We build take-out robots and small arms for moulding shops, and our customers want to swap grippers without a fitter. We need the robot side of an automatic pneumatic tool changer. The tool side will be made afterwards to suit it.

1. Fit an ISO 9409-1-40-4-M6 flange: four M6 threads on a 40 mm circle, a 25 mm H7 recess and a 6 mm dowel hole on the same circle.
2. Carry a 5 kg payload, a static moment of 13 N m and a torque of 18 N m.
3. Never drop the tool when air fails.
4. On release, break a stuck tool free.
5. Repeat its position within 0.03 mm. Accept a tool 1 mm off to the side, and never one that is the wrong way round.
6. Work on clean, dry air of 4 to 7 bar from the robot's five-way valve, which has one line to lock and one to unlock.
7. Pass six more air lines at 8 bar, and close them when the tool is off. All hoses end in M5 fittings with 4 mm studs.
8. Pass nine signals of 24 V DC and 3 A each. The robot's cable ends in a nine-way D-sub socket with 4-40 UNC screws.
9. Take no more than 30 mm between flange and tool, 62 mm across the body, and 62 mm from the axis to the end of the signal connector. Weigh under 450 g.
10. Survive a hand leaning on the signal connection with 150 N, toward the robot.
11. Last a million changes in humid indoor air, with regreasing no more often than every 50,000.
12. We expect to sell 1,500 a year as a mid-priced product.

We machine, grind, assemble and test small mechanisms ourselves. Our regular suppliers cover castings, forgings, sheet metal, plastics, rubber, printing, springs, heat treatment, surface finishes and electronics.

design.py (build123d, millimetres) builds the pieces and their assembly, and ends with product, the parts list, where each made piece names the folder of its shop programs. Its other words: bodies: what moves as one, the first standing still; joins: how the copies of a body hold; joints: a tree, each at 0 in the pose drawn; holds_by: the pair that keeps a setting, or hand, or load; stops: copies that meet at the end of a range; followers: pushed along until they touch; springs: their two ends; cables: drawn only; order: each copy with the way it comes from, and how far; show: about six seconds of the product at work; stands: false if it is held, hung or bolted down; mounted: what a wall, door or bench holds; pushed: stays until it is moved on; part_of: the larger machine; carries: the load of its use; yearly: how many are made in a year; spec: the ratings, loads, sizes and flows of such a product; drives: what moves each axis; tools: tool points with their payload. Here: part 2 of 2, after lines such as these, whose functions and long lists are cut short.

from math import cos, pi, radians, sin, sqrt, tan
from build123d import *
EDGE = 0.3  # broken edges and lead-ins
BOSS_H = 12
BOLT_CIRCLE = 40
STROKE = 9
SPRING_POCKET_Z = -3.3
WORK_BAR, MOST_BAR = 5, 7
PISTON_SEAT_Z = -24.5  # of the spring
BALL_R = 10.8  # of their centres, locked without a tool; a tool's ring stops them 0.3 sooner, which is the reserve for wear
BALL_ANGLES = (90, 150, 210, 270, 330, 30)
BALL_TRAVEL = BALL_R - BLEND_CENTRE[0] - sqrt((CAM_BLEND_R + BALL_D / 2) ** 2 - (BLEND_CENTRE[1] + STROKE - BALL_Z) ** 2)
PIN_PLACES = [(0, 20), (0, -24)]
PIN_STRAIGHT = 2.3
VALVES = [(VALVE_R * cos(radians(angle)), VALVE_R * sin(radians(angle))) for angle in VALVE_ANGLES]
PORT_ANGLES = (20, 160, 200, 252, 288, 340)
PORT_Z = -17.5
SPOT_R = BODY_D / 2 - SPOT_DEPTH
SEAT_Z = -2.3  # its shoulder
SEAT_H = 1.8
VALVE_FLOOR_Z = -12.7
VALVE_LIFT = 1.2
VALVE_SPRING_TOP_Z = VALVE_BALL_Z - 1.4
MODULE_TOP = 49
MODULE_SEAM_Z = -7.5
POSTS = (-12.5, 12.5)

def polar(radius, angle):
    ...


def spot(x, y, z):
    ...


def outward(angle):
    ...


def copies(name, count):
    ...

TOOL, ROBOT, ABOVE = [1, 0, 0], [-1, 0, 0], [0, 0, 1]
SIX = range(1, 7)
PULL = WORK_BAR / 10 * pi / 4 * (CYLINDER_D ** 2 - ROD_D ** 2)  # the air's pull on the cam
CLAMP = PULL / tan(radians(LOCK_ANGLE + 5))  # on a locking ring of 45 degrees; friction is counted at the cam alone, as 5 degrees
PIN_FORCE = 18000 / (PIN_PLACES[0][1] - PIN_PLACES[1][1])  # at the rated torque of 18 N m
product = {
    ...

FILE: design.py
    "springs": [
        {"copy": "Lock spring-1", "from": ["frame", spot(0, 0, SPRING_POCKET_Z)], "to": ["piston", spot(0, 0, PISTON_SEAT_Z)]},
        *[{"copy": f"Valve spring-{n}", "from": ["frame", spot(x, y, VALVE_FLOOR_Z)], "to": [f"valve {n}", spot(x, y, VALVE_SPRING_TOP_Z)]} for n, (x, y) in zip(SIX, VALVES)],
    ],
    "drives": [{"joint": "unlock", "by": ["Body-1", "Piston-1"], "rated": round(PULL), "peak": round(PULL * MOST_BAR / WORK_BAR), "speed": 50}],
    "tools": [{"on": "Body-1", "at": spot(0, 0, BOSS_H), "payload_kg": 5}],
    # Air: 4 to 7 bar from the robot's five-way valve, to the lock port (front of the piston) or the unlock port (its rear).
    # Signals: nine passive ways of 24 V DC and 3 A from the robot's controller, which holds their fuses; a track of the signal board joins plug pin n to pad n.
    # The changer has no motor, brake, encoder or sensor. The robot's stop circuit leaves the lock air on; without air, spring and land hold the tool.
    "cables": [],
    # Grease: lithium with MoS2, NLGI 2, on the balls, their holes, the cam's track and the taper pins, renewed every 100,000 changes;
    # pneumatic seal grease on the cylinder's bore, the bush, the stem and every O-ring. Neither is drawn
    "order": [
        {"put": ["Body-1"]},
        {"group": "bush", "steps": [{"put": ["Rod bush-1"]}, {"put": ["Rod seal-1"], "from": TOOL, "travel": 15}]},
        {"put": ["@bush"], "from": ROBOT, "travel": 30},  # with retaining compound, which seals its seat
        *[{"put": copies(name, count), "from": TOOL, "travel": 30}
          for name, count in (("Taper pin", 2), ("Valve spring", 6), ("Valve ball", 6), ("Valve collar", 6), ("Valve seal", 6), ("Valve seat", 6))],
        *[{"put": [f"Locking ball-{n}"], "path": [[-BALL_R * v for v in outward(angle)], [15, 0, 0]]} for n, angle in zip(SIX, BALL_ANGLES)],
        {"put": ["Cam-1"], "from": TOOL, "travel": 40},
        {"put": ["Stem seal-1"], "from": ROBOT, "travel": 10},
        {"put": ["Lock spring-1"], "from": ROBOT, "travel": 25},
        {"group": "piston", "steps": [{"put": ["Piston-1"]}, {"put": ["Piston seal-1"], "from": ROBOT, "travel": 12}]},
        {"put": ["@piston"], "from": ROBOT, "travel": 20},
        {"put": ["Cam screw-1"], "from": ROBOT, "travel": 20},  # to 2 N m
        {"put": ["Dowel-1"], "from": ROBOT, "travel": 15},  # with retaining compound
        {"put": ["Rear seal-1"], "from": ROBOT, "travel": 10},
        {"put": ["Rear plate-1"], "from": ROBOT, "travel": 15},
        {"put": copies("Plate screw", 4), "from": ROBOT, "travel": 15},
        # The plug is soldered to the board's edge; the board then goes onto the pads' tails and is soldered from its open side
        {"group": "plug", "steps": [
            {"put": ["Signal board-1"]},
            {"put": ["Plug shell-1", "Plug insulator-1", *copies("Plug pin", 9)], "from": ABOVE, "travel": 15}]},
        {"group": "contacts", "steps": [
            {"put": ["Module cover-1"]},
            {"put": copies("Contact pad", 9), "from": TOOL, "travel": 15},  # they stand in the mould, and the cover is moulded round them
            {"put": ["@plug"], "from": ROBOT, "travel": 15}]},
        {"group": "module", "steps": [
            {"put": ["Module housing-1"]},
            {"put": copies("Post insert", 2), "from": ABOVE, "travel": 10},  # moulded in likewise
            {"put": ["@contacts"], "from": TOOL, "travel": 20},
            {"put": copies("Jack post", 2), "from": ABOVE, "travel": 15},  # to 0.4 N m, while the cover can still settle on its pegs
            {"put": copies("Cover screw", 4), "from": ROBOT, "travel": 18}]},
        {"put": ["@module"], "from": ABOVE, "travel": 20},
        {"put": copies("Foot washer", 2), "from": ROBOT, "travel": 20},
        {"put": copies("Foot screw", 2), "from": ROBOT, "travel": 25},  # to 0.3 N m; on the robot, a ball-end key reaches them over the flat
    ],
    "show": [
        {"move": {"unlock": STROKE}, "seconds": 1},
        {"move": {f"ball {n}": -BALL_TRAVEL for n in SIX}, "seconds": 0.6},
        {"move": {"unlock": 0, **{f"valve {n}": VALVE_LIFT for n in SIX}}, "seconds": 1.5},
        {"move": {"unlock": STROKE, **{f"valve {n}": 0 for n in SIX}}, "seconds": 1.2},
        {"move": {f"ball {n}": -BALL_TRAVEL for n in SIX}, "seconds": 0.6},
        {"move": {"unlock": 0}, "seconds": 1.1},
    ],
    "stands": False,
    "mounted": ["Body-1", "Rear plate-1"],  # the user's four M6 x 25 bolts clamp both to the robot's flange
    "part_of": "robot arm",
    "carries": [{"on": ["Body-1"], "newtons": 50}],
    "spec": {
        "grams": 410,
        "volts": 24,
        "mates": [["Rear plate-1", f"PCD {BOLT_CIRCLE}"], ["Body-1", "M5"]],
        "loads": [
            {"in": "Body-1", "bar": MOST_BAR},
            {"on": "Module housing-1", "newtons": 150, "way": ROBOT, "at": spot(POSTS[0], MODULE_TOP, MODULE_SEAM_Z)},  # a hand that leans on the module
            {"on": "Body-1", "newtons": round(CLAMP), "way": TOOL, "at": spot(0, 0, BOSS_H)},
            *[{"on": name, "newtons": round(PIN_FORCE), "way": [0, y / abs(y), 0], "at": spot(x, y, PIN_STRAIGHT / 2)} for name, (x, y) in zip(copies("Taper pin", 2), PIN_PLACES)]],
        "flows": [{"of": "air", "bar": 8, "in": spot(*polar(SPOT_R - 1, angle), PORT_Z), "out": spot(x, y, SEAT_Z + SEAT_H - EDGE),
                   "open": {f"valve {n}": VALVE_LIFT}, "shut": {f"valve {n}": 0}} for n, angle, (x, y) in zip(SIX, PORT_ANGLES, VALVES)],
    },
}
